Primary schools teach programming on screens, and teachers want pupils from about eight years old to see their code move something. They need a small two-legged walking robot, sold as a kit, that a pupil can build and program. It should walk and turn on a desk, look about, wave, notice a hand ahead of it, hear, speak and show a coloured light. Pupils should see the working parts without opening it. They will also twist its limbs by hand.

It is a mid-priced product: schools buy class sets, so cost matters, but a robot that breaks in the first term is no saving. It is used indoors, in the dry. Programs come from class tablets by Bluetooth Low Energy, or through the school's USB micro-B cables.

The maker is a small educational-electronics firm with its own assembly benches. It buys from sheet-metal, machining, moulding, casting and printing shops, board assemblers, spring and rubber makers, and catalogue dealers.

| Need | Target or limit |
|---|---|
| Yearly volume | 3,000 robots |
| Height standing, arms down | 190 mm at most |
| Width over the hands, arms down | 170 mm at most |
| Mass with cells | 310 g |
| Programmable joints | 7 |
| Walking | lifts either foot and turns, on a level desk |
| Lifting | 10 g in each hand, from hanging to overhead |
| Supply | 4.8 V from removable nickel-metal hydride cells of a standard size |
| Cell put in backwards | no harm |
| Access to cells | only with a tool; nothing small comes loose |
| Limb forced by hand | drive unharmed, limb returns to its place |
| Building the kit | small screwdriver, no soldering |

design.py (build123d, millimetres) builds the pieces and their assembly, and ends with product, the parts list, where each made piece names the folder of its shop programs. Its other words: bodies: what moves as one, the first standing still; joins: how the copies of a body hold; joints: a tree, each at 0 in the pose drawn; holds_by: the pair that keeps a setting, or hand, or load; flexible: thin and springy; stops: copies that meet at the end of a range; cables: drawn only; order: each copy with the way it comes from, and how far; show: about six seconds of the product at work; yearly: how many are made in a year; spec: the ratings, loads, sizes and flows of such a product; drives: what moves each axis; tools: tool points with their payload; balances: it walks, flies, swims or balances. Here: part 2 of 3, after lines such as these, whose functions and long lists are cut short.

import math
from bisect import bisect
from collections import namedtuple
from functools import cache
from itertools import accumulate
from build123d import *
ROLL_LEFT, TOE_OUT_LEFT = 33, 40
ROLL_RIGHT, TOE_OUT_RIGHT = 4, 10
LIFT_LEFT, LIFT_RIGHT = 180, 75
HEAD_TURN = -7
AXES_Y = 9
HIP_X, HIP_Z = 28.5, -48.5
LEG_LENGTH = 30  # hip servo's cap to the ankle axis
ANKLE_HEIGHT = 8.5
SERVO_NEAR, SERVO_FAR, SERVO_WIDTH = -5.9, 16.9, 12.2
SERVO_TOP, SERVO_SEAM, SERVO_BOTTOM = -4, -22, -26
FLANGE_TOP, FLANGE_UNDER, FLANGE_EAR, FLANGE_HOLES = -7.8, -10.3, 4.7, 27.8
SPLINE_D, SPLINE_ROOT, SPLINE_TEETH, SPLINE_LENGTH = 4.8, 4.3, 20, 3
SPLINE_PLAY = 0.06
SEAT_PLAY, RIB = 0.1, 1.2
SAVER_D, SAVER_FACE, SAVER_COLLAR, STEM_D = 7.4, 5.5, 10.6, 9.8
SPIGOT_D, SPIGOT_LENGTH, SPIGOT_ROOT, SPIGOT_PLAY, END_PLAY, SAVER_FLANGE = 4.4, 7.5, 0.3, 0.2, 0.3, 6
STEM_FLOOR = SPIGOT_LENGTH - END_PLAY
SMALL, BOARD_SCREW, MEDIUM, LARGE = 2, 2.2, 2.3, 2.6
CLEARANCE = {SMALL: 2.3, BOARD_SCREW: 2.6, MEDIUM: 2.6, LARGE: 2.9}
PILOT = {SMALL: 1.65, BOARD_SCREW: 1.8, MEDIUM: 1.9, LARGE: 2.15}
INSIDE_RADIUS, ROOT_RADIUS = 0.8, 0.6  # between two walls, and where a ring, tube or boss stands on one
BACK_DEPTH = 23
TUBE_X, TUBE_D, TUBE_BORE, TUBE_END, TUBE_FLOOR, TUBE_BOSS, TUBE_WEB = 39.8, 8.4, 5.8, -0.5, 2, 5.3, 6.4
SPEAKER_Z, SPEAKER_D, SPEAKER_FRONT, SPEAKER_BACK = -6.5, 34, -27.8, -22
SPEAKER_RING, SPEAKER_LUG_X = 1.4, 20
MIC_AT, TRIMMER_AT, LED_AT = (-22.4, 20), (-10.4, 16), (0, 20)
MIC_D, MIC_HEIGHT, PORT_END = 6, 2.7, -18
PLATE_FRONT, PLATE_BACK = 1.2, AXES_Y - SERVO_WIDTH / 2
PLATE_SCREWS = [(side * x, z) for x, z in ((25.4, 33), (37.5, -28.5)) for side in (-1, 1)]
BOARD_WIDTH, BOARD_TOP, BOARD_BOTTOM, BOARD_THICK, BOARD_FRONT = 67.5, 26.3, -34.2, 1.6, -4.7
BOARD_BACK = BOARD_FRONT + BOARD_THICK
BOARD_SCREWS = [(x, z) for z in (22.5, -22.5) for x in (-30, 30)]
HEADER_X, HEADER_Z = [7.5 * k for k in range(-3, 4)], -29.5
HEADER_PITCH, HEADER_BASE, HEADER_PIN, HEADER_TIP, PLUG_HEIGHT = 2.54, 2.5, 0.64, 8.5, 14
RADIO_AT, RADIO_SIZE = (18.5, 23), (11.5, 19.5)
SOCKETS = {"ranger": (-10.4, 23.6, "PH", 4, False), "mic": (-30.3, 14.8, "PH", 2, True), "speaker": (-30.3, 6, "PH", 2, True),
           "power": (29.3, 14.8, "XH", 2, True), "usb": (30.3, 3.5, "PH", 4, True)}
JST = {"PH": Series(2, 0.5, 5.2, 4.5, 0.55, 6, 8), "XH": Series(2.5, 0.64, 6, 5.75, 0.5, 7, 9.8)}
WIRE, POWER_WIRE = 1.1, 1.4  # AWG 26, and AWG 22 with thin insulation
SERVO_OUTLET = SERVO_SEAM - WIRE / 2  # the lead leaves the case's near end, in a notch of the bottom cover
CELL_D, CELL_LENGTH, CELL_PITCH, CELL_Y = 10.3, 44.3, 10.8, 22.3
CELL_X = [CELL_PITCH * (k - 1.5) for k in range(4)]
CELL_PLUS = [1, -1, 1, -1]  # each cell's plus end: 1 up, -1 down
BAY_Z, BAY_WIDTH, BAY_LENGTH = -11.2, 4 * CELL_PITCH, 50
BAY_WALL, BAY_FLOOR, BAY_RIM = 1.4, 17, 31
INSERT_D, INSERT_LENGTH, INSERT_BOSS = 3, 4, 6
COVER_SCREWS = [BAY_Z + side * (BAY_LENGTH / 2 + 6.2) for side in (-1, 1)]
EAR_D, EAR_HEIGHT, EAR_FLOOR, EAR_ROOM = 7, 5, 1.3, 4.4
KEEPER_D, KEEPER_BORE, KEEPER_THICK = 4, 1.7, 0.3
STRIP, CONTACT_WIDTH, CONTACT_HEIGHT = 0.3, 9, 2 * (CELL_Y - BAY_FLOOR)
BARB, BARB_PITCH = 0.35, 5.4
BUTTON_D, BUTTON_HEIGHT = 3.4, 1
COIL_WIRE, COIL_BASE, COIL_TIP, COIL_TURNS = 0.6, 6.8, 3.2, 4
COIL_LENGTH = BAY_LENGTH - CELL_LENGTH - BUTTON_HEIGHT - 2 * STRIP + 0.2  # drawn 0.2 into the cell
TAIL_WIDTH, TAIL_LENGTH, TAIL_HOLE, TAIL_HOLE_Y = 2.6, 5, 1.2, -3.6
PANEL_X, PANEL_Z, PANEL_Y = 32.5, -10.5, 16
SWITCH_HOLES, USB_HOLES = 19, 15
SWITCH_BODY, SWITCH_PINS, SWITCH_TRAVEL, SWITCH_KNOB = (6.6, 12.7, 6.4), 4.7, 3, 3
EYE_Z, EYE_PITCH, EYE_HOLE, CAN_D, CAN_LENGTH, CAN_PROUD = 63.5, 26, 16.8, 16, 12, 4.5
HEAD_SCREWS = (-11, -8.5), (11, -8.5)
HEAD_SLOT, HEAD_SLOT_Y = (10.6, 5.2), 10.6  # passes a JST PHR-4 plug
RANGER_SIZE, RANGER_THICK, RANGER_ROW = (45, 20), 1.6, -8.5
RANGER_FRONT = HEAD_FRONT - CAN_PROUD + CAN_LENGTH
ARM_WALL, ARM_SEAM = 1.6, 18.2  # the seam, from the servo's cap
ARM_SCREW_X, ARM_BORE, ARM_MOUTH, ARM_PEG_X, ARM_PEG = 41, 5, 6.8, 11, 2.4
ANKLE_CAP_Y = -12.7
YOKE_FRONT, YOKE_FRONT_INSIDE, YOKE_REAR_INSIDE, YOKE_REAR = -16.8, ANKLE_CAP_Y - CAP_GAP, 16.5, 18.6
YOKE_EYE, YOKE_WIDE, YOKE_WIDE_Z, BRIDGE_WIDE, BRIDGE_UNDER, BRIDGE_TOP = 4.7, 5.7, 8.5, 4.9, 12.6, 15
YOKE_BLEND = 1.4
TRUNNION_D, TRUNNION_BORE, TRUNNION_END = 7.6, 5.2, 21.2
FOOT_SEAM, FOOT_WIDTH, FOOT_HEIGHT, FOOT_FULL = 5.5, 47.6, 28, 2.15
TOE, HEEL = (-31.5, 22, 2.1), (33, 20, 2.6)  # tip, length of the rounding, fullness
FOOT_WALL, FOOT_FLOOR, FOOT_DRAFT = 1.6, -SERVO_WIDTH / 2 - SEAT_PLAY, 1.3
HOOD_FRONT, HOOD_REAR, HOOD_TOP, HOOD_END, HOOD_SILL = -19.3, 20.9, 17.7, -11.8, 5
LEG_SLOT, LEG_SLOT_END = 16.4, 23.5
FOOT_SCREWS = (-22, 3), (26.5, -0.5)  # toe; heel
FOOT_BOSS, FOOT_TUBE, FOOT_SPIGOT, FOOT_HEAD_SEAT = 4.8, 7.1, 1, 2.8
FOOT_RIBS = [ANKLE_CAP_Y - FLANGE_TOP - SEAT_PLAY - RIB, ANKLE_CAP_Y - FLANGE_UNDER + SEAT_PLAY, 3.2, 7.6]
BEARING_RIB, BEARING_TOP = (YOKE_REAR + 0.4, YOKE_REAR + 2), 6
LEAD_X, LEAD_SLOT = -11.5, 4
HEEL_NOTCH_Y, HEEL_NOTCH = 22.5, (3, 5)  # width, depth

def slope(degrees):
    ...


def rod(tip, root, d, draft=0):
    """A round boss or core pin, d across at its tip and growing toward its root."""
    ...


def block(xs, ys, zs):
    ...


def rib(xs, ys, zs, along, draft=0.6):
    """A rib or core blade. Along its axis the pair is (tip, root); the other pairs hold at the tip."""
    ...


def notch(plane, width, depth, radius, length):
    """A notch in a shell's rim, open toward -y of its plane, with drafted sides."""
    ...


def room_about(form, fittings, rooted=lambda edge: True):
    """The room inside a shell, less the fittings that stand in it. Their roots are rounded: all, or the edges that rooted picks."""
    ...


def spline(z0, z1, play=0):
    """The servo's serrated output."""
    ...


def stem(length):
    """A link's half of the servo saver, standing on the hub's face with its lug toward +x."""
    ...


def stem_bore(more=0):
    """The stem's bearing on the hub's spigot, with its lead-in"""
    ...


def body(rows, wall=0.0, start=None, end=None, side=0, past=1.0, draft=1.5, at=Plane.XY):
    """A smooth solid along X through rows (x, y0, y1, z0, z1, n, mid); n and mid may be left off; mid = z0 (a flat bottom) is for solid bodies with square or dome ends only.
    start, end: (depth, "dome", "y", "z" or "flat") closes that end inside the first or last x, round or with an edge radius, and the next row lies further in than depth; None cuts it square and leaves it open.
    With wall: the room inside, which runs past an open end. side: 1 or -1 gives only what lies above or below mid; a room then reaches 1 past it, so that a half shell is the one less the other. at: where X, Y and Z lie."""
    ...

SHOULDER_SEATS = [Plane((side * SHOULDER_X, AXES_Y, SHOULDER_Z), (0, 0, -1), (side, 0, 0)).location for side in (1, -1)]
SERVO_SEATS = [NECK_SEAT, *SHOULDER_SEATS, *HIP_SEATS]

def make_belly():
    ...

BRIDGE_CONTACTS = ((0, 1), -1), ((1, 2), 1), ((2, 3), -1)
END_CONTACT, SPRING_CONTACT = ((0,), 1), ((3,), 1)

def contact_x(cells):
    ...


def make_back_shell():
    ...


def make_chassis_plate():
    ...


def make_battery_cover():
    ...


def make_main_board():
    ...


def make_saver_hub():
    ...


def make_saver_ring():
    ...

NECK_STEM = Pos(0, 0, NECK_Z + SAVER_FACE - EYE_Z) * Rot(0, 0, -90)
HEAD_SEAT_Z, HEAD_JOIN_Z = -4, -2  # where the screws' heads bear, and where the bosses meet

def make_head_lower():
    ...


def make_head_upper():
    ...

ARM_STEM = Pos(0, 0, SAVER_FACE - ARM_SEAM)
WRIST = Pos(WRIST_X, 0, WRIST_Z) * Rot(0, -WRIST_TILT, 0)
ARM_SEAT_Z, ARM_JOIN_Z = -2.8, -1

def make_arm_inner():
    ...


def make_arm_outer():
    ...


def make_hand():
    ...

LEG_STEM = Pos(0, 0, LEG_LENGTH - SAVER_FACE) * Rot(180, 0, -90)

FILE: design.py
ANKLE_OUTPUT = Plane((0, ANKLE_CAP_Y, 0), (1, 0, 0), (0, -1, 0)).location


def yoke_bores():
    """The splined socket and the trunnion's bore, in one line."""
    return [ANKLE_OUTPUT * spline(0, SPLINE_LENGTH, SPLINE_PLAY), rod((0, YOKE_FRONT - 1, 0), (0, ANKLE_CAP_Y - 1, 0), CLEARANCE[SMALL]),
            rod((0, YOKE_FRONT_INSIDE - 0.35, 0), (0, ANKLE_CAP_Y + 0.1, 0), SPLINE_ROOT - 0.1, 33),
            rod((0, ANKLE_CAP_Y + 0.1, 0), (0, TRUNNION_END + 12, 0), TRUNNION_BORE, 0.5)]


def yoke_gap():
    """The room for the servo between the yoke's plates."""
    close = (BRIDGE_UNDER + YOKE_EYE) * slope(0.6)
    with BuildPart() as gap:
        with BuildSketch(Plane.YZ) as outline:
            Polygon((YOKE_FRONT_INSIDE - 0.06, -YOKE_EYE - 1), (YOKE_REAR_INSIDE + 0.06, -YOKE_EYE - 1),
                    (YOKE_REAR_INSIDE + 0.05 - close, BRIDGE_UNDER), (YOKE_FRONT_INSIDE - 0.05 + close, BRIDGE_UNDER), align=None)
            fillet(outline.vertices().group_by(Axis.Y)[-1], 1)
        extrude(amount=10, both=True)
    return gap.part


def leg_counterbore():
    """Room for the hip screw's flange"""
    return LEG_STEM * rod((0, 0, STEM_FLOOR), (0, 0, LEG_LENGTH - SAVER_FACE - BRIDGE_UNDER + 1), SAVER_FLANGE + 0.4, 1)


def make_leg_link():
    lean = lambda z: abs(z - YOKE_WIDE_Z) * slope(0.6)
    with BuildPart() as link:
        with BuildSketch(Plane.XZ) as drop:
            Polygon((-YOKE_EYE, 0), (YOKE_EYE, 0), (YOKE_WIDE, YOKE_WIDE_Z), (BRIDGE_WIDE, BRIDGE_UNDER), (BRIDGE_WIDE - 0.1, BRIDGE_TOP),
                    (0.1 - BRIDGE_WIDE, BRIDGE_TOP), (-BRIDGE_WIDE, BRIDGE_UNDER), (-YOKE_WIDE, YOKE_WIDE_Z), align=None)
            Circle(YOKE_EYE)
            fillet(drop.vertices().group_by(Axis.Y)[-1], YOKE_BLEND + 0.1)
        extrude(amount=-YOKE_REAR - 1)
        extrude(drop.sketch, amount=-YOKE_FRONT + 0.05)
        fillet(link.faces().sort_by(Axis.Y)[0].edges(), YOKE_BLEND)
        with BuildSketch(Plane.YZ) as side:
            low, high = -YOKE_EYE - 0.5, BRIDGE_TOP + 0.1
            Polygon((YOKE_FRONT + lean(low), low), (YOKE_REAR - lean(low), low), (YOKE_REAR, YOKE_WIDE_Z),
                    (YOKE_REAR - lean(high), high), (YOKE_FRONT + lean(high), high), (YOKE_FRONT, YOKE_WIDE_Z), align=None)
            fillet(side.vertices().group_by(Axis.Y)[-1], 3.5)
        extrude(amount=10, both=True, mode=Mode.INTERSECT)
        add(yoke_gap(), mode=Mode.SUBTRACT)
        add(rod((0, YOKE_REAR - 1, 0), (0, TRUNNION_END, 0), TRUNNION_D))
        add(LEG_STEM * stem(LEG_LENGTH - SAVER_FACE - BRIDGE_UNDER))
        add(LEG_STEM * stem_bore(), mode=Mode.SUBTRACT)
        add(leg_counterbore(), mode=Mode.SUBTRACT)
        add(yoke_bores(), mode=Mode.SUBTRACT)
    return link.part


@cache
def foot_form(inset, tip_size=0.12):
    """The dome of the left foot, standing on its sole. At toe and heel it ends flat, where its section has shrunk to tip_size."""
    half, rows = FOOT_WIDTH / 2 - inset, []
    for (tip, length, full), way in ((TOE, 1), (HEEL, -1)):
        for size in (tip_size, 0.25, 0.4, 0.55, 0.7, 0.8, 0.88, 0.94, 0.98, 1)[::way]:
            y = tip + way * (length - (length - inset) * (1 - size ** full) ** (1 / full))
            rows.append((y, -half * size, half * size, 0, (FOOT_HEIGHT - inset) * size, FOOT_FULL, 0))
    return body(rows, at=Plane((FOOT_SEAM, 0, -ANKLE_HEIGHT), (0, 1, 0), (0, 0, 1)))


def foot_side(side):
    """All that lies outboard (1) or inboard (-1) of the foot's seam."""
    return block((FOOT_SEAM, FOOT_SEAM + side * 40), (-50, 50), (-30, 40))


@cache
def foot_room():
    with BuildPart() as room:
        add(foot_form(FOOT_WALL, 0.05))
        split(bisect_by=Plane.XY.offset(FOOT_FLOOR))
        fillet(room.faces().sort_by(Axis.Z)[0].edges(), INSIDE_RADIUS)
    return room.part


def hood(inset, end, sill):
    with BuildPart() as part:
        with BuildSketch(Plane((FOOT_SEAM, 0, 0), (0, -1, 0), (-1, 0, 0))) as outline:
            Polygon((-HOOD_REAR + inset, sill), (-HOOD_FRONT - inset, sill), (-HOOD_FRONT - inset, HOOD_TOP - inset), (-HOOD_REAR + inset, HOOD_TOP - inset), align=None)
            fillet(outline.vertices().group_by(Axis.Y)[-1], 4 - inset)
        extrude(amount=FOOT_SEAM - end, taper=FOOT_DRAFT)
    return part.part


def foot_openings(side, reach=13):
    """Where the leg swings through the dome: a slot that runs upward by reach, and inboard the room under the hood and the lead's notch."""
    seam = Plane((FOOT_SEAM, 0, 9.5), (0, -side, 0), (0, 0, 1))
    slot = notch(seam, LEG_SLOT, LEG_SLOT_END - FOOT_SEAM, 6.5 if side > 0 else 0.5, reach)
    return [slot] if side > 0 else [slot, hood(FOOT_WALL, -19, HOOD_SILL - 0.5), Pos(0, HEEL_NOTCH_Y, 0) * notch(seam, *HEEL_NOTCH, 1, reach)]


def trunnion_way():
    """The rear bearing: a slot open toward the seam. It runs on, narrower, for the lead, which the trunnion shuts in"""
    radius, ys = TRUNNION_D / 2 + 0.1, (BEARING_RIB[0] - 1, BEARING_RIB[1] + 1)
    return [rod((0, ys[0], 0), (0, ys[1], 0), 2 * radius), rib((0, FOOT_SEAM + 1), ys, (-radius, radius), "X", 2),
            rod((LEAD_X, ys[0], 0), (LEAD_X, ys[1], 0), LEAD_SLOT), rib((LEAD_X, 0), ys, (-LEAD_SLOT / 2, LEAD_SLOT / 2), "X", 1)]


def foot_bores(more=0):
    return [rod((FOOT_SEAM + FOOT_HEAD_SEAT - more, y, z), (FOOT_SEAM + 24, y, z), 4.8 + 2 * more, FOOT_DRAFT) for y, z in FOOT_SCREWS]


def rib_side(edge):
    """The roots along the sides of the foot's ribs. Those in the slot of the servo's ear stay square."""
    return edge.bounding_box().size.Y < RIB / 2 and not FOOT_RIBS[0] < edge.center().Y - RIB / 2 < FOOT_RIBS[1]


@cache
def make_foot_inner_left():
    ribs = [rib((SERVO_NEAR - SEAT_PLAY, -20), (y, y + RIB), (-8, HOOD_SILL - 1), "X", FOOT_DRAFT / 2) for y in FOOT_RIBS]
    bearing = rib((FOOT_SEAM - 0.1, -20), (BEARING_RIB[0] + 0.15, BEARING_RIB[1] - 0.3), (-8, BEARING_TOP), "X", FOOT_DRAFT / 2).cut(*trunnion_way())
    bosses = [rod((FOOT_SEAM + FOOT_SPIGOT, y, z), (-20, y, z), FOOT_BOSS, FOOT_DRAFT) for y, z in FOOT_SCREWS]
    room = room_about(foot_room(), [bearing, *bosses], lambda edge: edge.center().Z < BEARING_TOP)
    with BuildPart() as half:
        add(foot_form(0) & foot_side(-1))
        add(hood(0, HOOD_END, -1))
        add(room_about(room, ribs, rib_side), mode=Mode.SUBTRACT)
        add([opening.cut(bearing) for opening in foot_openings(-1)], mode=Mode.SUBTRACT)
        add([boss & foot_side(1) for boss in bosses])  # spigots, which locate the outer half
        for y, z in FOOT_SCREWS:
            add(rod((FOOT_SEAM - 13.5, y, z), (FOOT_SEAM + FOOT_SPIGOT, y, z), PILOT[MEDIUM] - 0.25, 0.7), mode=Mode.SUBTRACT)
    return half.part


@cache
def make_foot_outer_left():
    end, top = SERVO_FAR + SEAT_PLAY, SERVO_WIDTH / 2 + SEAT_PLAY
    ribs = [rib((end, 32), (y, y + RIB), (-8, top + 0.5), "X", FOOT_DRAFT / 2) for y in FOOT_RIBS]
    hooks = [rib((end - 2.5, 32), (y - 0.05, y + RIB + 0.05), (top + 0.05, top + 1.8), "X", FOOT_DRAFT) for y in FOOT_RIBS]
    finger = rib((TRUNNION_D / 2 + 0.1, 32), (BEARING_RIB[0] + 0.15, BEARING_RIB[1] - 0.3), (-3, 3), "X", FOOT_DRAFT)
    tubes = [rod((FOOT_SEAM, y, z), (32, y, z), FOOT_TUBE, FOOT_DRAFT) for y, z in FOOT_SCREWS]
    with BuildPart() as half:
        add(foot_form(0) & foot_side(1))
        add(room_about(room_about(foot_room(), tubes), ribs, rib_side), mode=Mode.SUBTRACT)
        add(foot_openings(1), mode=Mode.SUBTRACT)
        add([fitting & foot_form(FOOT_WALL / 2) for fitting in (*hooks, finger)])
        add(foot_bores(), mode=Mode.SUBTRACT)
        for y, z in FOOT_SCREWS:
            add(rod((FOOT_SEAM + FOOT_SPIGOT, y, z), (FOOT_SEAM - 1, y, z), FOOT_BOSS + 0.2, 2), mode=Mode.SUBTRACT)
            add(rod((FOOT_SEAM, y, z), (FOOT_SEAM + 5, y, z), CLEARANCE[MEDIUM]), mode=Mode.SUBTRACT)
    return half.part


def make_foot_inner_right():
    with BuildPart() as half:
        add(make_foot_inner_left())
        mirror(about=Plane.YZ, mode=Mode.REPLACE)
    return half.part


def make_foot_outer_right():
    with BuildPart() as half:
        add(make_foot_outer_left())
        mirror(about=Plane.YZ, mode=Mode.REPLACE)
    return half.part


# ---------------------------------------------------------------- bought parts

UP = Align.CENTER, Align.CENTER, Align.MIN
DOWN = Align.CENTER, Align.CENTER, Align.MAX


def make_servo_case():
    middle, length = (SERVO_NEAR + SERVO_FAR) / 2, SERVO_FAR - SERVO_NEAR
    with BuildPart() as case:
        with BuildSketch(Plane.XY.offset(SERVO_BOTTOM)), Locations((middle, 0)):
            RectangleRounded(length, SERVO_WIDTH, 0.6)
        extrude(amount=SERVO_TOP - SERVO_BOTTOM)
        with BuildSketch(Plane.XY.offset(FLANGE_UNDER)), Locations((middle, 0)):
            RectangleRounded(length + 2 * FLANGE_EAR, SERVO_WIDTH, 1)
            with GridLocations(FLANGE_HOLES, 0, 2, 1):
                Circle(1, mode=Mode.SUBTRACT)
        extrude(amount=FLANGE_TOP - FLANGE_UNDER)
        with BuildSketch(Plane.XY.offset(SERVO_TOP)):
            Circle(5.8)
            with Locations((6, 0)):
                Circle(2.8)
        extrude(amount=-SERVO_TOP)
        fillet(case.faces().sort_by(Axis.Z)[-1].edges(), 0.4)
        Cylinder(SPLINE_D / 2 + 0.05, 4.1, align=DOWN, mode=Mode.SUBTRACT)
        with Locations((SERVO_NEAR, 0, SERVO_OUTLET)):
            Box(1, 3 * WIRE + 0.3, WIRE + 0.1, mode=Mode.SUBTRACT)
        for z in (SERVO_SEAM, FLANGE_UNDER - 1):  # seams of bottom cover and gear cap
            with BuildSketch(Plane.XY.offset(z)), Locations((middle, 0)):
                Rectangle(length + 1, SERVO_WIDTH + 1)
                RectangleRounded(length - 0.3, SERVO_WIDTH - 0.3, 0.5, mode=Mode.SUBTRACT)
            extrude(amount=0.2, mode=Mode.SUBTRACT)
    return case.part


def make_servo_output():
    with BuildPart() as output:
        Cylinder(SPLINE_D / 2, 4, align=DOWN)
        add(spline(0, SPLINE_LENGTH))
        add(rod((0, 0, -2.5), (0, 0, SPLINE_LENGTH), SMALL), mode=Mode.SUBTRACT)
    return output.part


def pan_screw(d, length, head, height, point, washer=0):
    """A pan-head screw with a cross recess; point is the length of its tapered tip."""
    with BuildPart() as screw:
        with BuildSketch(Plane.XZ):
            with BuildLine():
                tip = 0.1 * d if point > 0.5 else d / 2 - point
                flange = [(washer / 2, 0), (washer / 2, 0.5), (head / 2, 0.5)] if washer else [(head / 2, 0)]
                Polyline((0.3 * head, height), (0, height), (0, -length), (tip, -length), (d / 2, point - length), (d / 2, 0), *flange, (head / 2, 0.5 * height))
                TangentArc((head / 2, 0.5 * height), (0.3 * head, height), tangent=(0, 1))
            make_face()
        revolve()
        for angle in (0, 90):
            with BuildSketch(Plane.XZ.rotated((0, 0, angle))):
                Polygon((-0.55 * d, height), (-0.15 * d, 0.25 * height), (0.15 * d, 0.25 * height), (0.55 * d, height), align=None)
            extrude(amount=0.12 * d, both=True, mode=Mode.SUBTRACT)
    return screw.part


def make_tapping_screw(d, length):
    return pan_screw(d, length, 1.9 * d, 0.83 * d, 0.8 * d)


def make_machine_screw(length):
    return pan_screw(SMALL, length, 4, 1.6, 0.24)


def make_speaker_screw():
    return pan_screw(SMALL, 5, 3.8, 1.6, 1, washer=7.5)


def make_saver_screw():
    return pan_screw(SMALL, 14, 4, 1.8, 0.24, washer=SAVER_FLANGE)


def make_keeper():
    with BuildPart() as washer:
        Cylinder(KEEPER_D / 2, KEEPER_THICK, align=UP)
        Hole(KEEPER_BORE / 2)
    return washer.part


def contact(buttons, springs, tail=False):
    """A barbed plate standing on y = 0, with a button or a conical spring toward +z at each x"""
    half, middle = CONTACT_WIDTH / 2 + max(buttons + springs), CONTACT_HEIGHT / 2
    base, tip, rise = (COIL_BASE - COIL_WIRE) / 2, (COIL_TIP - COIL_WIRE) / 2, COIL_LENGTH - COIL_WIRE - 0.1
    with BuildPart() as plate:
        with BuildSketch():
            RectangleRounded(2 * half, CONTACT_HEIGHT, 0.5, align=(Align.CENTER, Align.MIN))
            with Locations((0, middle)), GridLocations(2 * half, BARB_PITCH, 2, 2):
                Polygon((BARB, 0), (0, 2 * BARB), (-BARB, 0), (0, -2 * BARB), align=None)
            if tail:
                RectangleRounded(TAIL_WIDTH, 2 * TAIL_LENGTH, 0.5)
                with Locations((0, TAIL_HOLE_Y)):
                    Circle(TAIL_HOLE / 2, mode=Mode.SUBTRACT)
        extrude(amount=STRIP)
        for x in buttons:
            add(rod((x, middle, STRIP + BUTTON_HEIGHT), (x, middle, STRIP), BUTTON_D / 2, 40))
        for x in springs:
            coil = Edge.make_helix(rise / COIL_TURNS, rise, base, (x, middle, STRIP + COIL_WIRE / 2 + 0.1), angle=math.degrees(math.atan((tip - base) / rise)))
            sweep(Face(Wire.make_circle(COIL_WIRE / 2, Plane(coil @ 0, z_dir=coil % 0))), coil, is_frenet=True)
            with Locations((x + base, middle, STRIP)):  # the tab that is crimped over the first turn
                Box(COIL_WIRE + 0.4, 1.2, COIL_WIRE + 0.3, align=UP)
    return plate.part


def make_bridge_contact():
    return contact([CELL_PITCH / 2], [-CELL_PITCH / 2])


def make_end_contact():
    return contact([0], [], tail=True)


def make_spring_contact():
    return contact([], [0], tail=True)


def make_cell():
    with BuildPart() as cell:
        Cylinder(CELL_D / 2, CELL_LENGTH - 1.2, align=UP)
        chamfer(cell.edges().filter_by(GeomType.CIRCLE), 0.4)
        Cylinder(1.85, CELL_LENGTH, align=UP)
    return cell.part


def make_speaker():
    depth = SPEAKER_BACK - SPEAKER_FRONT
    with BuildPart() as speaker:
        with BuildSketch(Plane.XZ):
            with BuildLine():
                Polyline((5, 2.4), (14.6, 0.6), (15.2, 0.6), (15.2, 0), (SPEAKER_D / 2, 0), (SPEAKER_D / 2, depth), (8.5, depth), (8.5, depth + 2.5), (0, depth + 2.5), (0, 1))
                TangentArc((0, 1), (5, 2.4), tangent=(1, 0))
            make_face()
        revolve()
    return speaker.part


def make_microphone():
    with BuildPart() as capsule:
        Cylinder(MIC_D / 2, MIC_HEIGHT, align=UP)
        chamfer(capsule.edges().sort_by(Axis.Z)[0], 0.3)
    return capsule.part


def make_ranger_board():
    """Parts side at z = 0, with the crystal; chips behind. It comes without its pin header, and a keyed socket is soldered into the four holes"""
    with BuildPart() as board:
        Box(*RANGER_SIZE, RANGER_THICK, align=DOWN)
        with BuildSketch(), Locations((0, 7)):
            SlotOverall(9.6, 3.6)
        extrude(amount=3.3)
        with Locations((-13, 3, -RANGER_THICK), (0, 4, -RANGER_THICK), (13, 3, -RANGER_THICK)):
            Box(8.6, 3.9, 1.5, align=DOWN)
        with Locations((0, RANGER_ROW)), GridLocations(HEADER_PITCH, 0, 4, 1):
            Hole(0.5)
    return board.part


def make_ranger_can():
    with BuildPart() as can:
        Cylinder(CAN_D / 2, CAN_LENGTH, align=UP)
        fillet(can.edges().sort_by(Axis.Z)[-1], 0.6)
        with Locations((0, 0, CAN_LENGTH)):
            Cylinder(6.6, 4, align=DOWN, mode=Mode.SUBTRACT)
    return can.part


def make_ranger_mesh():
    with BuildPart() as mesh:
        Cylinder(6.6, 3.5, align=UP)
        with BuildSketch(Plane.XY.offset(3.5)):
            for angle in (45, 135):
                with Locations(Rot(0, 0, angle)), GridLocations(1, 0, 13, 1):
                    Rectangle(0.3, 14)
        extrude(amount=-0.25, mode=Mode.SUBTRACT)
    return mesh.part


def panel_plate(width, thick, holes):
    with BuildPart() as plate:
        with BuildSketch():
            RectangleRounded(width, holes + 4.5, 1)
            with GridLocations(0, holes, 1, 2):
                Circle(CLEARANCE[SMALL] / 2, mode=Mode.SUBTRACT)
        extrude(amount=-thick)
    return plate.part


def make_switch_body():
    with BuildPart() as switch:
        add(panel_plate(SWITCH_BODY[0], 0.5, SWITCH_HOLES))
        Box(*SWITCH_BODY, align=DOWN)
        with Locations((0, 0, -SWITCH_BODY[2])), GridLocations(0, SWITCH_PINS, 1, 3):
            Box(2, 0.8, 3, align=DOWN)
        Box(SWITCH_KNOB + 0.2, SWITCH_KNOB + SWITCH_TRAVEL, 3, align=DOWN, mode=Mode.SUBTRACT)
    return switch.part


def make_switch_slider():
    with BuildPart() as slider:
        with Locations((0, 0, -2.9)):
            Box(SWITCH_KNOB, SWITCH_KNOB, 12, align=UP)
        chamfer(slider.faces().sort_by(Axis.Z)[-1].edges(), 0.3)
    return slider.part


def make_usb_socket():  # USB micro-B
    with BuildPart() as socket:
        add(panel_plate(7, 1, USB_HOLES))
        with BuildSketch():
            RectangleRounded(2.5, 7.5, 0.6)
            RectangleRounded(1.9, 6.9, 0.4, mode=Mode.SUBTRACT)
            Rectangle(0.6, 5)
        extrude(amount=BACK_DEPTH - PANEL_Y - 0.2)
    return socket.part


def make_radio_module():
    with BuildPart() as module:
        Box(*RADIO_SIZE, 0.8, align=UP)
    return module.part


def make_radio_shield():
    with BuildPart() as shield:
        Box(10, 12.7, 1.7, align=UP)
        fillet(shield.faces().sort_by(Axis.Z)[-1].edges(), 0.3)
    return shield.part


def make_servo_header():
    with BuildPart() as header:
        Box(HEADER_PITCH, 3 * HEADER_PITCH, HEADER_BASE, align=UP)
        with GridLocations(0, HEADER_PITCH, 1, 3):
            Box(HEADER_PIN, HEADER_PIN, HEADER_TIP, align=UP)
    return header.part


def make_servo_plug():
    """Two bevelled edges key it."""
    with BuildPart() as plug:
        with Locations((0, 0, HEADER_BASE)):
            Box(2.7, 7.9, PLUG_HEIGHT - HEADER_BASE, align=UP)
        chamfer(plug.edges().filter_by(Axis.Z).group_by(Axis.X)[0], 0.6)
        with GridLocations(0, HEADER_PITCH, 1, 3):
            Box(HEADER_PIN - 0.02, HEADER_PIN - 0.02, HEADER_TIP, align=UP, mode=Mode.SUBTRACT)
            with Locations((0, 0, HEADER_TIP - 0.5)):
                Box(1.5, 1.5, PLUG_HEIGHT, align=UP, mode=Mode.SUBTRACT)
            with Locations((1.35, 0, 5.5)):
                Box(0.8, 1.5, 3, mode=Mode.SUBTRACT)
    return plug.part


def make_jst_socket(series, ways):
    size = JST[series]
    length = size.pitch * (ways + 1) - 0.1
    with BuildPart() as socket:
        with Locations((0, -size.offset, 0)):
            Box(length, size.depth, size.socket_height, align=UP)
        with Locations((0, -size.offset, 1.5)):
            Box(length - 1, size.depth - 1, size.socket_height, align=UP, mode=Mode.SUBTRACT)
        with Locations((0, size.depth / 2 - size.offset - 0.2, 2)):
            Box(length - 4, 1, size.socket_height, align=UP, mode=Mode.SUBTRACT)
        with GridLocations(size.pitch, 0, ways, 1):
            Box(size.pin, size.pin, size.tip, align=UP)
    return socket.part


def make_jst_plug(series, ways):
    size = JST[series]
    length = size.pitch * (ways + 1) - 0.1
    with BuildPart() as plug:
        with Locations((0, -size.offset, 1.5)):
            Box(length - 1.1, size.depth - 1.1, size.socket_height - 1, align=UP)
        with Locations((0, size.depth / 2 - size.offset - 0.4, 2.2)):  # its key
            Box(length - 4.2, 0.8, size.socket_height - 2, align=UP)
        with Locations((0, -size.offset, size.mated_height)):
            Box(length - 0.1, size.depth, size.mated_height - size.socket_height - 0.1, align=DOWN)
        with GridLocations(size.pitch, 0, ways, 1):
            Box(size.pin - 0.02, size.pin - 0.02, size.tip, align=UP, mode=Mode.SUBTRACT)
            with Locations((0, 0, size.tip - 0.5)):
                Box(0.7 * size.pitch, 0.7 * size.pitch, size.mated_height, align=UP, mode=Mode.SUBTRACT)
    return plug.part


def make_insert():
    with BuildPart() as insert:
        Cylinder(INSERT_D / 2, INSERT_LENGTH, align=DOWN)
        Hole(SMALL / 2)
    return insert.part


# ---------------------------------------------------------------- where the links stand

FOOT_L = Pos(0, 0, ANKLE_HEIGHT)
LEG_L = FOOT_L * Rot(0, ROLL_LEFT, 0)
TORSO = LEG_L * Pos(0, 0, LEG_LENGTH) * Rot(0, 0, -TOE_OUT_LEFT) * Pos(-HIP_X, -AXES_Y, -HIP_Z)

LEG_R = TORSO * Pos(-HIP_X, AXES_Y, HIP_Z - LEG_LENGTH) * Rot(0, 0, -TOE_OUT_RIGHT)
FOOT_R = LEG_R * Rot(0, ROLL_RIGHT, 0)
HEAD = TORSO * Pos(0, AXES_Y, EYE_Z) * Rot(0, 0, HEAD_TURN)
ARMS = [TORSO * seat * Rot(0, 0, turn) * Pos(0, 0, ARM_SEAM) for seat, turn in zip(SHOULDER_SEATS, (-LIFT_LEFT, LIFT_RIGHT))]
LEGS, FEET = [LEG_L, LEG_R], [FOOT_L, FOOT_R]
# Servos in the order neck, left and right shoulder, left and right hip, left and right ankle
TORSO_CASES, ANKLE_CASES = [TORSO * seat for seat in SERVO_SEATS], [FOOT_L * ANKLE_OUTPUT, FOOT_R * ANKLE_OUTPUT * Rot(0, 0, 180)]
CASES = [*TORSO_CASES, *ANKLE_CASES]
SAVERS = [place * Pos(0, 0, -SAVER_FACE) for place in (HEAD * NECK_STEM, *[arm * ARM_STEM for arm in ARMS], *[leg * LEG_STEM for leg in LEGS])]
FORWARD, BACKWARD = Rot(90, 0, 0), Rot(-90, 0, 0)  # turn a part's z that way
BOARD = TORSO * Pos(0, BOARD_BACK, 0) * FORWARD
RADIO = BOARD * Pos(*RADIO_AT, BOARD_THICK)
HEADERS = [BOARD * Pos(x, HEADER_Z, BOARD_THICK) for x in HEADER_X]
SOCKET_AT = {name: BOARD * Pos(x, z, BOARD_THICK) * Rot(0, 0, math.copysign(90, x) * upright) for name, (x, z, _, _, upright) in SOCKETS.items()}
PH2, PH4 = [[SOCKET_AT[name] for name, size in SOCKETS.items() if size[2:4] == ("PH", ways)] for ways in (2, 4)]
RANGER = HEAD * Pos(0, RANGER_FRONT, 0) * FORWARD
SWITCH, USB = [TORSO * Pos(side * PANEL_X, PANEL_Y, PANEL_Z) * BACKWARD for side in (-1, 1)]
RANGER_SOCKET = RANGER * Pos(0, RANGER_ROW, -RANGER_THICK) * Rot(180, 0, 0)
CELL_PLACES = [TORSO * Pos(x, CELL_Y, BAY_Z) * Rot(90 - 90 * plus, 0, 0) * Pos(0, 0, BAY_LENGTH / 2 - STRIP - BUTTON_HEIGHT - CELL_LENGTH) for x, plus in zip(CELL_X, CELL_PLUS)]


def contact_place(cells, end):
    """The bridge at the top is the same plate, turned over."""
    turn = Rot(0, 0, 0) if end < 0 else Rot(180, 0, 0) if len(cells) > 1 else Rot(0, 180, 0)
    return TORSO * Pos(contact_x(cells), CELL_Y, BAY_Z + end * BAY_LENGTH / 2) * turn * Pos(0, -CONTACT_HEIGHT / 2, 0)


if __name__ == "__main__":
    servo_case, servo_output, hub, ring = make_servo_case(), make_servo_output(), make_saver_hub(), make_saver_ring()
    arm_inner, arm_outer, hand, link = make_arm_inner(), make_arm_outer(), make_hand(), make_leg_link()
    can, mesh, cell, bridge_contact = make_ranger_can(), make_ranger_mesh(), make_cell(), make_bridge_contact()
    plate_screw, panel_screw, speaker_screw = make_tapping_screw(SMALL, 8), make_tapping_screw(SMALL, 5), make_speaker_screw()
    board_screw, shell_screw, belly_screw = make_tapping_screw(BOARD_SCREW, 6.5), make_tapping_screw(MEDIUM, 8), make_tapping_screw(LARGE, 8)
    saver_screw, ankle_screw, cover_screw, insert = make_saver_screw(), make_machine_screw(5), make_machine_screw(8), make_insert()
    header, servo_plug, keeper = make_servo_header(), make_servo_plug(), make_keeper()
    socket_2, socket_4, plug_2, plug_4 = make_jst_socket("PH", 2), make_jst_socket("PH", 4), make_jst_plug("PH", 2), make_jst_plug("PH", 4)
    assembly = Compound(children=[
        FOOT_L * make_foot_inner_left(),  # Left inner foot-1
        FOOT_L * make_foot_outer_left(),  # Left outer foot-1
        FOOT_R * make_foot_inner_right(),  # Right inner foot-1
        FOOT_R * make_foot_outer_right(),  # Right outer foot-1
        *[leg * link for leg in LEGS],  # Leg link
        TORSO * make_back_shell(),  # Back shell-1
        TORSO * make_chassis_plate(),  # Chassis plate-1
        TORSO * make_belly(),  # Belly-1
        TORSO * make_battery_cover(),  # Battery cover-1
        BOARD * make_main_board(),  # Main board-1
        HEAD * make_head_lower(),  # Lower head shell-1
        HEAD * make_head_upper(),  # Upper head shell-1
        *[arm * arm_inner for arm in ARMS],  # Inner arm shell
        *[arm * arm_outer for arm in ARMS],  # Outer arm shell
        *[arm * WRIST * Rot(90, 0, 0) * hand for arm in ARMS],  # Hand
        *[place * servo_case for place in TORSO_CASES],  # Servo case
        *[place * servo_output for place in SAVERS],  # Servo output
        *[place * servo_case for place in ANKLE_CASES],  # Ankle servo case
        *[leg * ANKLE_OUTPUT * servo_output for leg in LEGS],  # Ankle servo output
        *[place * hub for place in SAVERS],  # Saver hub
        *[place * ring for place in SAVERS],  # Saver ring
        *[contact_place(*at) * bridge_contact for at in BRIDGE_CONTACTS],  # Bridge contact
        contact_place(*END_CONTACT) * make_end_contact(),  # End contact-1
        contact_place(*SPRING_CONTACT) * make_spring_contact(),  # Spring contact-1
        *[place * cell for place in CELL_PLACES],  # Cell
        RANGER * make_ranger_board(),  # Ranger board-1
        *[RANGER * Pos(side * EYE_PITCH / 2, 0, 0) * can for side in (1, -1)],  # Ranger can
        *[RANGER * Pos(side * EYE_PITCH / 2, 0, CAN_LENGTH - 4) * mesh for side in (1, -1)],  # Ranger mesh
        TORSO * Pos(0, SPEAKER_FRONT, SPEAKER_Z) * BACKWARD * make_speaker(),  # Speaker-1
        TORSO * Pos(MIC_AT[0], PORT_END - MIC_HEIGHT, MIC_AT[1]) * BACKWARD * make_microphone(),  # Microphone-1
        SWITCH * make_switch_body(),  # Switch body-1
        SWITCH * Pos(0, -SWITCH_TRAVEL / 2, 0) * make_switch_slider(),  # Switch slider-1
        USB * make_usb_socket(),  # USB socket-1
        RADIO * make_radio_module(),  # Radio module-1
        RADIO * Pos(0, -2.7, 0.8) * make_radio_shield(),  # Radio shield-1
        *[place * header for place in HEADERS],  # Servo header
        *[place * servo_plug for place in HEADERS],  # Servo plug
        *[place * socket_2 for place in PH2],  # Socket PH2
        *[place * socket_4 for place in PH4],  # Socket PH4
        SOCKET_AT["power"] * make_jst_socket("XH", 2),  # Socket XH2-1
        SOCKET_AT["power"] * make_jst_plug("XH", 2),  # Plug XH2-1
        RANGER_SOCKET * make_jst_socket("XH", 4),  # Socket XH4-1
        RANGER_SOCKET * make_jst_plug("XH", 4),  # Plug XH4-1
        *[place * plug_2 for place in PH2],  # Plug PH2
        *[place * plug_4 for place in PH4],  # Plug PH4
        *[place * Pos(0, 0, SAVER_FACE + SPIGOT_LENGTH) * saver_screw for place in SAVERS],  # Saver screw
        *[leg * Pos(0, YOKE_FRONT + YOKE_WIDE_Z * slope(0.6), 0) * FORWARD * ankle_screw for leg in LEGS],  # Ankle screw
        *[foot * Pos(side * (FOOT_SEAM + FOOT_HEAD_SEAT), y, z) * Rot(0, side * 90, 0) * shell_screw for foot, side in zip(FEET, (1, -1)) for y, z in FOOT_SCREWS],  # Foot screw
        *[arm * Pos(ARM_SCREW_X, 0, ARM_SEAT_Z) * Rot(180, 0, 0) * shell_screw for arm in ARMS],  # Arm screw
        *[HEAD * Pos(x, y, HEAD_SEAT_Z) * Rot(180, 0, 0) * shell_screw for x, y in HEAD_SCREWS],  # Head screw
        *[TORSO * Pos(x, PLATE_FRONT, z) * FORWARD * plate_screw for x, z in PLATE_SCREWS],  # Plate screw
        *[TORSO * Pos(x, BOARD_FRONT, z) * FORWARD * board_screw for x, z in BOARD_SCREWS],  # Board screw
        *[TORSO * Pos(side * TUBE_X, TUBE_END - TUBE_FLOOR, 0) * FORWARD * belly_screw for side in (1, -1)],  # Belly screw
        *[TORSO * Pos(side * SPEAKER_LUG_X, SPEAKER_BACK, SPEAKER_Z) * BACKWARD * speaker_screw for side in (1, -1)],  # Speaker screw
        *[place * Pos(0, side * holes / 2, -thick) * Rot(180, 0, 0) * panel_screw for place, holes, thick in ((SWITCH, SWITCH_HOLES, 0.5), (USB, USB_HOLES, 1)) for side in (1, -1)],  # Panel screw
        *[TORSO * Pos(0, BACK_DEPTH, z) * BACKWARD * insert for z in COVER_SCREWS],  # Cover insert
        *[TORSO * Pos(0, BACK_DEPTH + EAR_HEIGHT, z) * BACKWARD * cover_screw for z in COVER_SCREWS],  # Cover screw
        *[TORSO * Pos(0, BACK_DEPTH + 0.1, z) * BACKWARD * keeper for z in COVER_SCREWS],  # Retaining washer
    ])


# ---------------------------------------------------------------- product

def point(place, x=0, y=0, z=0):
    return list((place * Pos(x, y, z)).position)


def way(place, x, y, z):
    return list(((place * Pos(x, y, z)).position - place.position).normalized())


def copies(name, *numbers):
    return [f"{name}-{n}" for n in numbers]


def put(names, place=None, toward=None, travel=30):
    return {"put": names} if place is None else {"put": names, "from": way(place, *toward), "travel": travel}


def servo(n):
    return [f"Servo case-{n}", f"Servo output-{n}"]


def ankle_servo(n):
    return [f"Ankle servo case-{n}", f"Ankle servo output-{n}"]


def saver(n):
    return [f"Servo output-{n}", f"Saver hub-{n}", f"Saver ring-{n}", f"Saver screw-{n}"]


def saver_steps(n):
    """Hub, ring, link and centre screw go onto servo n."""
    return [put(servo(n)), *[put([name], SAVERS[n - 1], (0, 0, 1), travel) for name, travel in
                             ((f"Saver hub-{n}", 10), (f"Saver ring-{n}", 15), (SAVER_LINKS[n - 1], 15), (f"Saver screw-{n}", 25))]]


def arm_group(n):
    arm = ARMS[n - 1]
    return {"group": f"arm {n}", "steps": [*saver_steps(n + 1), put([f"Hand-{n}"], arm * WRIST, (0, 0, 1), 15),
                                           {"put": [f"Outer arm shell-{n}"], "path": [[3.4 * v for v in way(arm, 0, 0, 1)], [12 * v for v in way(arm, -1, 0, 8)]]},
                                           put([f"Arm screw-{n}"], arm, (0, 0, -1), 15)]}


def leg_group(n, name, side):
    leg, foot = LEGS[n - 1], FEET[n - 1]
    return {"group": f"leg {n}", "steps": [
        *saver_steps(n + 3),
        {"put": ankle_servo(n), "path": [[2.9 * v for v in way(foot, 0, 1, 0)], [25 * v for v in way(foot, 0, 0, -1)]]},
        put([f"Ankle screw-{n}"], leg, (0, -1, 0), 10),
        put([f"{name} inner foot-1"], foot, (-side, 0, 0), 35), put([f"{name} outer foot-1"], foot, (side, 0, 0), 35),
        put(copies("Foot screw", 2 * n - 1, 2 * n), foot, (side, 0, 0), 25)]}


def hinge(name, on, moves, place, axis, low, high, now):
    return {"name": name, "type": "hinge", "on": on, "moves": moves, "at": point(place), "axis": way(place, *axis), "range": [low - now, high - now]}


def stance(left_ankle=0, left_hip=0, right_hip=0, right_ankle=0, left_arm=0, right_arm=0, neck=0):
    """Joint values for angles that are measured from standing upright."""
    return {"left ankle": left_ankle - ROLL_LEFT, "left hip": left_hip - TOE_OUT_LEFT, "right hip": right_hip - TOE_OUT_RIGHT,
            "right ankle": right_ankle + ROLL_RIGHT, "left shoulder": left_arm - LIFT_LEFT, "right shoulder": right_arm - LIFT_RIGHT, "neck": neck - HEAD_TURN}


WHITE, BLACK, ACETAL, NYLON = "white plastic", "black plastic", "#f1efe9 plastic", "#ece6d8 plastic"
SERVO = "micro servo 9 g, 4.8 V, 0.18 N m"
ANKLE_SERVO = "metal-gear micro servo 14 g, 4.8 V, 0.3 N m"  # 3.1 kg cm, 0.13 s for 60 degrees
SPLINE_THREAD = {"male": False, "d": SMALL, "pitch": 0.4, "from": [0, 0, SPLINE_LENGTH], "to": [0, 0, -2.5]}
RANGER_UNIT = "ultrasonic ranger module HC-SR04P, 3 to 5.5 V 15 mA"
SWITCH_UNIT = "slide switch SPDT 6 A 28 V DC"
CONTACT = {"material": "phosphor bronze", "finish": "nickel", "flexible": True}
RADIO_UNIT = "Bluetooth LE module RN4020, 3.3 V 16 mA"
BOARD_SOCKETS = [*copies("Servo header", *range(1, 8)), *copies("Socket PH2", 1, 2), *copies("Socket PH4", 1, 2), "Socket XH2-1"]
PLUGS = [*copies("Servo plug", *range(1, 8)), *copies("Plug PH2", 1, 2), *copies("Plug PH4", 1, 2), "Plug XH2-1"]
CONTACTS = [*copies("Bridge contact", 1, 2, 3), "End contact-1", "Spring contact-1"]
SAVER_LINKS = ["Lower head shell-1", *copies("Inner arm shell", 1, 2), *copies("Leg link", 1, 2)]
JOINTS = "neck", "left shoulder", "right shoulder", "left hip", "right hip", "left ankle", "right ankle"
FRONT, REAR = (0, -1, 0), (0, 1, 0)


def ribbon(corners, count, across, plug_pitch, d=WIRE, end_across=None, end_pitch=None):
    """The corners of wires that lie side by side; at the plug they stand plug_pitch apart, along across, and they twist on their way to lie along end_across."""
    runs = [(b - a).normalized() for a, b in zip(corners, corners[1:])]
    sides, pitch = [Vector(across)], d + 0.05
    for a, b in zip(runs, runs[1:]):
        sides.append(sides[-1] - (a + b) * (sides[-1].dot(b) / (1 + a.dot(b))))
    if end_across:
        twist = math.atan2(runs[-1].cross(sides[-1]).dot(Vector(end_across)), sides[-1].dot(Vector(end_across)))
        shares = [0, *[k / (len(runs) - 3) for k in range(len(runs) - 2)], 1]
        sides = [side * math.cos(twist * share) + run.cross(side) * math.sin(twist * share) for side, run, share in zip(sides, runs, shares)]
    mitres = [(a + b) * (pitch / (1 + a.dot(b))) for a, b in zip(sides, sides[1:])]
    first, last = sides[0] * plug_pitch, sides[-1] * (end_pitch or pitch)
    shifts = [first, first + runs[0] * (pitch * sides[1].dot(runs[0])), *mitres[1:-1], last + runs[-1] * mitres[-1].dot(runs[-1]), last]
    return [[corner + shift * ((count - 1) / 2 - k) for corner, shift in zip(corners, shifts)] for k in range(count)]


def wire(colour, corners, bodies=(), sunk=0, d=WIRE, end_sunk=0):
    """A wire that rounds each corner as widely as the neighbours allow. bodies: what holds its last corners, if not the torso; sunk, end_sunk: its runs in the plugs."""
    bodies = ["torso"] * (len(corners) - len(bodies)) + list(bodies)
    legs = [b - a for a, b in zip(corners, corners[1:])]
    runs = [leg.normalized() for leg in legs]
    needs = [0, *[slope(a.get_angle(b) / 2) for a, b in zip(runs, runs[1:])], 0]
    room = [0.98 * leg.length / (a + b) for leg, a, b in zip(legs, needs, needs[1:])]
    through = [(bodies[0], corners[0] - runs[0] * depth, runs[0]) for depth in ((sunk, 0) if sunk else (0,))]
    for k in range(1, len(runs)):
        radius, a, b = min(room[k - 1], room[k]), runs[k - 1], runs[k]
        reach = radius * needs[k]
        crown = corners[k] + (b - a).normalized() * (math.hypot(radius, reach) - radius)
        for at, run in ((corners[k] - a * reach, a), (crown, (a + b).normalized()), (corners[k] + b * reach, b)):
            if (at - through[-1][1]).length > 1 and (at - corners[-1]).length > 1:
                through.append((bodies[k], at, run))
    through += [(bodies[-1], corners[-1] + runs[-1] * depth, runs[-1]) for depth in ((0, end_sunk) if end_sunk else (0,))]
    return {"d": d, "finish": f"{colour} plastic", "through": [[name, list(at), list(run)] for name, at, run in through]}


def spots(place, *corners):
    return [(place * Pos(corner)).position for corner in corners]


def servo_lead(header, joint, corners, bodies=()):
    """From the plug on that header to the outlet in the near end of the joint's servo."""
    case, (straight, lean, side) = CASES[JOINTS.index(joint)], OUTLETS[joint]
    start = spots(HEADERS[header], (0, 0, PLUG_HEIGHT), (0, 0, PLUG_HEIGHT + 5))
    end = spots(case, (SERVO_NEAR - straight, 0, SERVO_OUTLET + lean), (SERVO_NEAR, 0, SERVO_OUTLET))
    paths = ribbon(start + corners + end, 3, way(HEADERS[header], 0, 1, 0), HEADER_PITCH, end_across=way(case, 0, side, 0))
    return [wire(colour, path, bodies, PLUG_HEIGHT - HEADER_TIP) for colour, path in zip((ORANGE, RED, BROWN), paths)]


def jst_paths(name, corners, d=WIRE, **end):
    """One path a pin, from pin 1."""
    place, (series, ways) = SOCKET_AT[name], SOCKETS[name][2:4]
    start = spots(place, (0, 0, JST[series].mated_height), (0, 0, JST[series].mated_height + 5.5))
    return ribbon(start + corners, ways, way(place, -1, 0, 0), JST[series].pitch, d, **end)


def ph_lead(name, colours, corners):
    return [wire(colour, path, sunk=PH_SUNK) for colour, path in zip(colours, jst_paths(name, corners))]


def ranger_lead():
    xh = JST["XH"]
    in_head = spots(HEAD, *HEAD_ROUTE) + spots(RANGER_SOCKET, (0, 0, xh.mated_height + 5), (0, 0, xh.mated_height))
    paths = jst_paths("ranger", spots(TORSO, *ROUTES["ranger"]) + in_head, end_across=way(HEAD, -1, 0, 0), end_pitch=xh.pitch)
    return [wire(colour, path, ["head"] * len(in_head), PH_SUNK, end_sunk=XH_SUNK) for colour, path in zip((ORANGE, RED, DARK, BROWN), paths)]


RED, ORANGE, BROWN, DARK = "#c8302c", "#f09020", "#5a2c20", "#202020"
TAIL_Y, TAIL_Z, PIN_Y = BAY_FLOOR + TAIL_HOLE_Y, BAY_Z + BAY_LENGTH / 2 - STRIP, PANEL_Y - SWITCH_BODY[2] - 2
PH_SUNK, XH_SUNK = [JST[series].mated_height - JST[series].tip for series in ("PH", "XH")]
# At each servo's outlet: how far the lead runs to its first corner, how far it leans toward the cap on the way, and the side on which the orange wire lies
OUTLETS = {"neck": (6, 0, 1), "left shoulder": (8.5, 1.5, 1), "right shoulder": (5, 0, 1), "left hip": (5.5, -0.5, -1), "right hip": (4.5, -0.5, 1), "left ankle": (SERVO_NEAR - LEAD_X, 0, -1), "right ankle": (SERVO_NEAR - LEAD_X, 0, -1)}
# The corners of each lead, in torso sizes
ROUTES = {
    "right shoulder": [(-12, -23.5, -37.5), (-3, -6.5, -40), (-3.5, 9.5, -40), (-2, 5, -5), (-14, 7.5, 13.5), (-14.5, 13, 33)],
    "right hip": [(-5.5, -24, -37), (-4, -7.5, -42.5), (-2.5, 10.5, -43), (-0.5, 10.5, -17), (-24, 8.5, -19), (-38.5, 13.5, -18)],
    "right ankle": [(8, -24, -45.5), (0.5, -5, -47.5), (3, 4.5, -46), (6, 15.5, -62), (-1.5, 32.5, -65), (-27, 52.5, -66), (-26.5, 47.5, -55)],
    "neck": [(6, -23.5, -40.5), (8, -8, -45), (1.5, 8, -46.5), (0, 10, -1), (-11, 11, 5.5)],
    "left ankle": [(-1, -27.5, -30.5), (-8.5, -19, -47), (-4.5, -4.5, -46), (-2.5, 6, -45.5), (-6.5, 4.5, -54), (-16.5, -3, -69.5), (-2, 12.5, -87.5), (-7, 30.5, -77.5), (-1, 26, -62)],
    "left hip": [(7, -26, -34.5), (3, -11.5, -43), (4.5, 10.5, -42), (2, 8, -18), (24.5, 9, -19), (39, 13, -18)],
    "left shoulder": [(12, -24, -37), (0.5, -6, -41), (5, 6.5, -39), (3.5, 5.5, -3), (21, 6, -7), (25.5, 18, -3.5), (25, 18, 20), (23, 19, 28), (21, 19, 36.5)],
    "ranger": [(-22.5, -18, 25), (-31, -4.5, 34.5), (-20.5, 0.5, 40), (-12, 14.5, 36), (2, 19, 39)],
    "speaker": [(-28.5, -19, -11), (-41.5, -13.5, -26), (-32, -13.5, -35.5), (-22, -16.5, -19), (-11.5, -13.5, -13), (-11.5, SPEAKER_BACK, -13)],
    "mic": [(-24.5, -21, 3), (-17, -15, 9), (MIC_AT[0], -12.5, MIC_AT[1]), (MIC_AT[0], PORT_END, MIC_AT[1])],
    "usb": [(33, -21, -7), (37, -10.5, -15.5), (34.5, 1.5, -15), (PANEL_X, 9.5, PANEL_Z), (PANEL_X, PANEL_Y - 1, PANEL_Z)],
    "power": [(24, -22.5, 4.5), (28, -13, -5.5), (34.5, -10.5, -10.5), (36.5, 0.5, -13), (34, 4, -10.5)],
    "to switch": [(30.5, 5.5, -9.5), (23, 14, -10), (-12, 13.5, -8.5), (-20, PIN_Y, PANEL_Z), (1 - PANEL_X, PIN_Y, PANEL_Z)],
    "plus": [(1 - PANEL_X, PIN_Y, PANEL_Z + SWITCH_PINS), (-22.5, PIN_Y, PANEL_Z + SWITCH_PINS), (CELL_X[0], TAIL_Y, 2.5), (CELL_X[0], TAIL_Y, TAIL_Z)],
    "minus": [(33.5, 6, -9), (24.5, 9, -4), (CELL_X[3], TAIL_Y, 3), (CELL_X[3], TAIL_Y, TAIL_Z)],
}
FOOT_ROUTE = [(x, HEEL_NOTCH_Y, z) for x, z in ((2, 22.5), (4, 12.5), (-5, 0.5), (LEAD_X, 0))]  # in foot sizes; the loop above the heel pays out as the hip turns
HEAD_ROUTE = [(0, HEAD_SLOT_Y, 9.5), (-0.5, -3.5, 10), (-2, -2, 0)]  # in head sizes; the loop pays out as the head turns
power_plus, power_minus = jst_paths("power", spots(TORSO, *ROUTES["power"]), POWER_WIRE)

# Rail VP, 4.8 V, 3 A at most: four AAA cells > end contact > red wire > 6 A slide switch > red wire > J1 > 2.6 A polyfuse > MOSFET against reversed cells; the black wire returns to the spring contact.
# The slide switch cuts every drive. Cells, contacts, wires, fuse and MOSFET have 0.46 ohm together, so that VP sags to 3.4 V at 3 A, and to 3 V with tired cells.
# Rail VS, 4.8 V, 2 A with ankles and hips at their rated torque and arms and head moving: from VP through a switch that limits it to 2.4 A (2.1 to 2.6), which two stalled ankles reach. With the logic's 0.4 A, J1 so bears its 3 A at most.
# The controller turns VS on after its own start, pulses the servos in turn, turns VS off after 0.5 s at the limit, and leaves it off while VP is over 6 V.
# Rail +3V3, 0.1 A, for controller, speech chip and radio: from a regulator, whose input a step-up converter holds at 4 V or more while VP is over 2.2 V.
# Rail VA, 3.3 V, 0.2 A at most: from +3V3 through a choke, for amplifier and ranger.
# A 9 g servo takes 0.13 A moving an arm or the head, 0.3 A at its rated torque and 0.7 A stalled; an ankle's takes 0.5 A at its rated torque and 1.2 A stalled.
# Each servo holds its own driver and potentiometer, and takes VS, ground and a controller's pulse output by a three-wire lead:
# J11 right shoulder, J12 right hip, J13 right ankle, J14 neck, J15 left ankle, J16 left hip, J17 left shoulder.
# Ranger: VA, trigger, echo and ground by four wires from J5. Speaker: the amplifier's bridge, by a pair from J3.
# Microphone: bias and transistor stage, by a pair from J4. USB socket: four wires to J2, for data only; the cells are charged outside.
# The leads are soldered to contacts, switch and USB socket in the open back shell, and their plugs pass the plate's hole; speaker and microphone come with theirs. The solder is left off
CABLES = [
    *servo_lead(0, "right shoulder", spots(TORSO, *ROUTES["right shoulder"])),
    *servo_lead(1, "right hip", spots(TORSO, *ROUTES["right hip"])),
    *servo_lead(2, "right ankle", spots(TORSO, *ROUTES["right ankle"]) + spots(FOOT_R, *[(-x, y, z) for x, y, z in FOOT_ROUTE]), ["right foot"] * (len(FOOT_ROUTE) + 3)),
    *servo_lead(3, "neck", spots(TORSO, *ROUTES["neck"])),
    *servo_lead(4, "left ankle", spots(TORSO, *ROUTES["left ankle"]) + spots(FOOT_L, *FOOT_ROUTE), ["left foot"] * (len(FOOT_ROUTE) + 3)),
    *servo_lead(5, "left hip", spots(TORSO, *ROUTES["left hip"])),
    *servo_lead(6, "left shoulder", spots(TORSO, *ROUTES["left shoulder"])),
    *ranger_lead(),
    *ph_lead("speaker", (RED, DARK), spots(TORSO, *ROUTES["speaker"])),
    *ph_lead("mic", (RED, DARK), spots(TORSO, *ROUTES["mic"])),
    *ph_lead("usb", (DARK, ORANGE, "#e8c030", RED), spots(TORSO, *ROUTES["usb"])),
    wire(RED, power_plus[:-1] + spots(TORSO, *ROUTES["to switch"]), sunk=XH_SUNK, d=POWER_WIRE),
    wire(RED, spots(TORSO, *ROUTES["plus"]), d=POWER_WIRE),
    wire(DARK, power_minus[:-1] + spots(TORSO, *ROUTES["minus"]), sunk=XH_SUNK, d=POWER_WIRE),
]

product = {
    "name": "Seven-servo biped teaching robot",
    "yearly": 3000,
    "pieces": {
        "Left inner foot": {"folder": "foot_inner_left", "material": "PC", "finish": "clear"},
        "Left outer foot": {"folder": "foot_outer_left", "material": "PC", "finish": "clear"},
        "Right inner foot": {"folder": "foot_inner_right", "material": "PC", "finish": "clear"},
        "Right outer foot": {"folder": "foot_outer_right", "material": "PC", "finish": "clear"},
        "Leg link": {"folder": "leg_link", "material": "acetal (POM)", "finish": ACETAL},
        "Back shell": {"folder": "back_shell", "material": "ABS", "finish": WHITE},
        "Chassis plate": {"folder": "chassis_plate", "material": "PC", "finish": "clear"},
        "Belly": {"folder": "belly", "material": "PC", "finish": "clear"},
        "Battery cover": {"folder": "battery_cover", "material": "ABS", "finish": WHITE},
        "Main board": {"folder": "main_board", "material": "FR4", "finish": "green plastic"},
        "Lower head shell": {"folder": "head_lower", "material": "ABS", "finish": WHITE},
        "Upper head shell": {"folder": "head_upper", "material": "ABS", "finish": WHITE},
        "Inner arm shell": {"folder": "arm_inner", "material": "ABS", "finish": WHITE},
        "Outer arm shell": {"folder": "arm_outer", "material": "ABS", "finish": WHITE},
        "Hand": {"folder": "hand", "material": "ABS", "finish": WHITE},
        "Saver hub": {"folder": "saver_hub", "material": "acetal (POM)", "finish": ACETAL},
        "Saver ring": {"folder": "saver_ring", "material": "acetal (POM)", "finish": ACETAL},
        "Bridge contact": {"bought": "AAA battery contact, push-in, double, conical spring and button", **CONTACT, "grams": 0.7},
        "End contact": {"bought": "AAA battery contact, push-in, plus button with solder tag", **CONTACT, "grams": 0.3},
        "Spring contact": {"bought": "AAA battery contact, push-in, minus conical spring with solder tag", **CONTACT, "grams": 0.4},
        "Servo case": {"bought": SERVO, "finish": BLACK, "grams": 8.7},
        "Servo output": {"bought": SERVO, "finish": WHITE, "grams": 0.3, "threads": [SPLINE_THREAD]},
        "Ankle servo case": {"bought": ANKLE_SERVO, "finish": BLACK, "grams": 13.1},
        "Ankle servo output": {"bought": ANKLE_SERVO, "finish": "brass", "grams": 0.9, "threads": [SPLINE_THREAD]},
        "Cell": {"bought": "CELL AAA", "grams": 12},  # nickel-metal hydride, 1.2 V
        "Ranger board": {"bought": RANGER_UNIT, "finish": "#1c4f9c plastic", "grams": 4.5},
        "Ranger can": {"bought": RANGER_UNIT, "finish": "aluminium", "grams": 1.5},
        "Ranger mesh": {"bought": RANGER_UNIT, "finish": BLACK, "grams": 0.5},
        "Speaker": {"bought": "speaker 34 mm, 8 ohm 0.5 W", "finish": BLACK, "grams": 7},
        "Microphone": {"bought": "electret microphone capsule 6 x 2.7, 3 V 0.5 mA", "finish": BLACK, "grams": 0.2},
        "Switch body": {"bought": SWITCH_UNIT, "finish": "zinc steel", "grams": 1.1},
        "Switch slider": {"bought": SWITCH_UNIT, "finish": BLACK, "grams": 0.1},
        "USB socket": {"bought": "USB micro-B panel socket, 5 V", "finish": "nickel", "grams": 0.8},
        "Saver screw": {"bought": "washer-head screw M2 x 14 with locking patch", "finish": "blackened steel", "material": "steel", "grams": 0.5,
                        "threads": [{"male": True, "d": SMALL, "pitch": 0.4, "from": [0, 0, 0], "to": [0, 0, -14]}]},
        "Ankle screw": {"bought": "ISO7045 M2x5", "finish": "blackened steel"},  # bought with a locking patch
        "Foot screw": {"bought": "TAPPING 2.3x8", "finish": "zinc steel"},
        "Arm screw": {"bought": "TAPPING 2.3x8", "finish": "blackened steel"},
        "Head screw": {"bought": "TAPPING 2.3x8", "finish": "blackened steel"},
        "Plate screw": {"bought": "TAPPING 2x8", "finish": "blackened steel"},
        "Board screw": {"bought": "TAPPING 2.2x6.5", "finish": "blackened steel"},
        "Belly screw": {"bought": "TAPPING 2.6x8", "finish": "blackened steel"},
        "Speaker screw": {"bought": "washer-head tapping screw 2 x 5", "finish": "nickel", "material": "steel", "grams": 0.4,
                          "threads": [{"male": True, "d": SMALL, "pitch": -0.9, "from": [0, 0, 0], "to": [0, 0, -5]}]},
        "Panel screw": {"bought": "TAPPING 2x5", "finish": "blackened steel"},
        "Cover screw": {"bought": "ISO7045 M2x8", "finish": "blackened steel"},
        "Retaining washer": {"bought": "push-on retaining washer for M2, nylon, 4 x 0.3", "material": "PA6", "finish": NYLON, "flexible": True, "grams": 0.01},
        "Cover insert": {"bought": "INSERT M2x4"},
        "Radio module": {"bought": RADIO_UNIT, "finish": "#3f6f9f plastic", "grams": 0.6},
        "Radio shield": {"bought": RADIO_UNIT, "finish": "nickel", "grams": 0.6},
        "Servo header": {"bought": "pin header 1 x 3, 2.54 mm, 3 A", "finish": BLACK, "grams": 0.2},
        "Servo plug": {"bought": "servo plug JR, 3 A", "finish": BLACK, "grams": 0.3},
        "Socket PH2": {"bought": "JST B2B-PH-K socket, 2 A", "finish": NYLON, "grams": 0.1},
        "Socket PH4": {"bought": "JST B4B-PH-K socket, 2 A", "finish": NYLON, "grams": 0.2},
        "Socket XH2": {"bought": "JST B2B-XH-A socket, 3 A", "finish": NYLON, "grams": 0.2},
        "Plug XH2": {"bought": "JST XHP-2 plug, 3 A", "finish": NYLON, "grams": 0.2},
        "Socket XH4": {"bought": "JST B4B-XH-A socket, 3 A", "finish": NYLON, "grams": 0.4},
        "Plug XH4": {"bought": "JST XHP-4 plug, 3 A", "finish": NYLON, "grams": 0.3},
        "Plug PH2": {"bought": "JST PHR-2 plug, 2 A", "finish": NYLON, "grams": 0.1},
        "Plug PH4": {"bought": "JST PHR-4 plug, 2 A", "finish": NYLON, "grams": 0.2},
    },
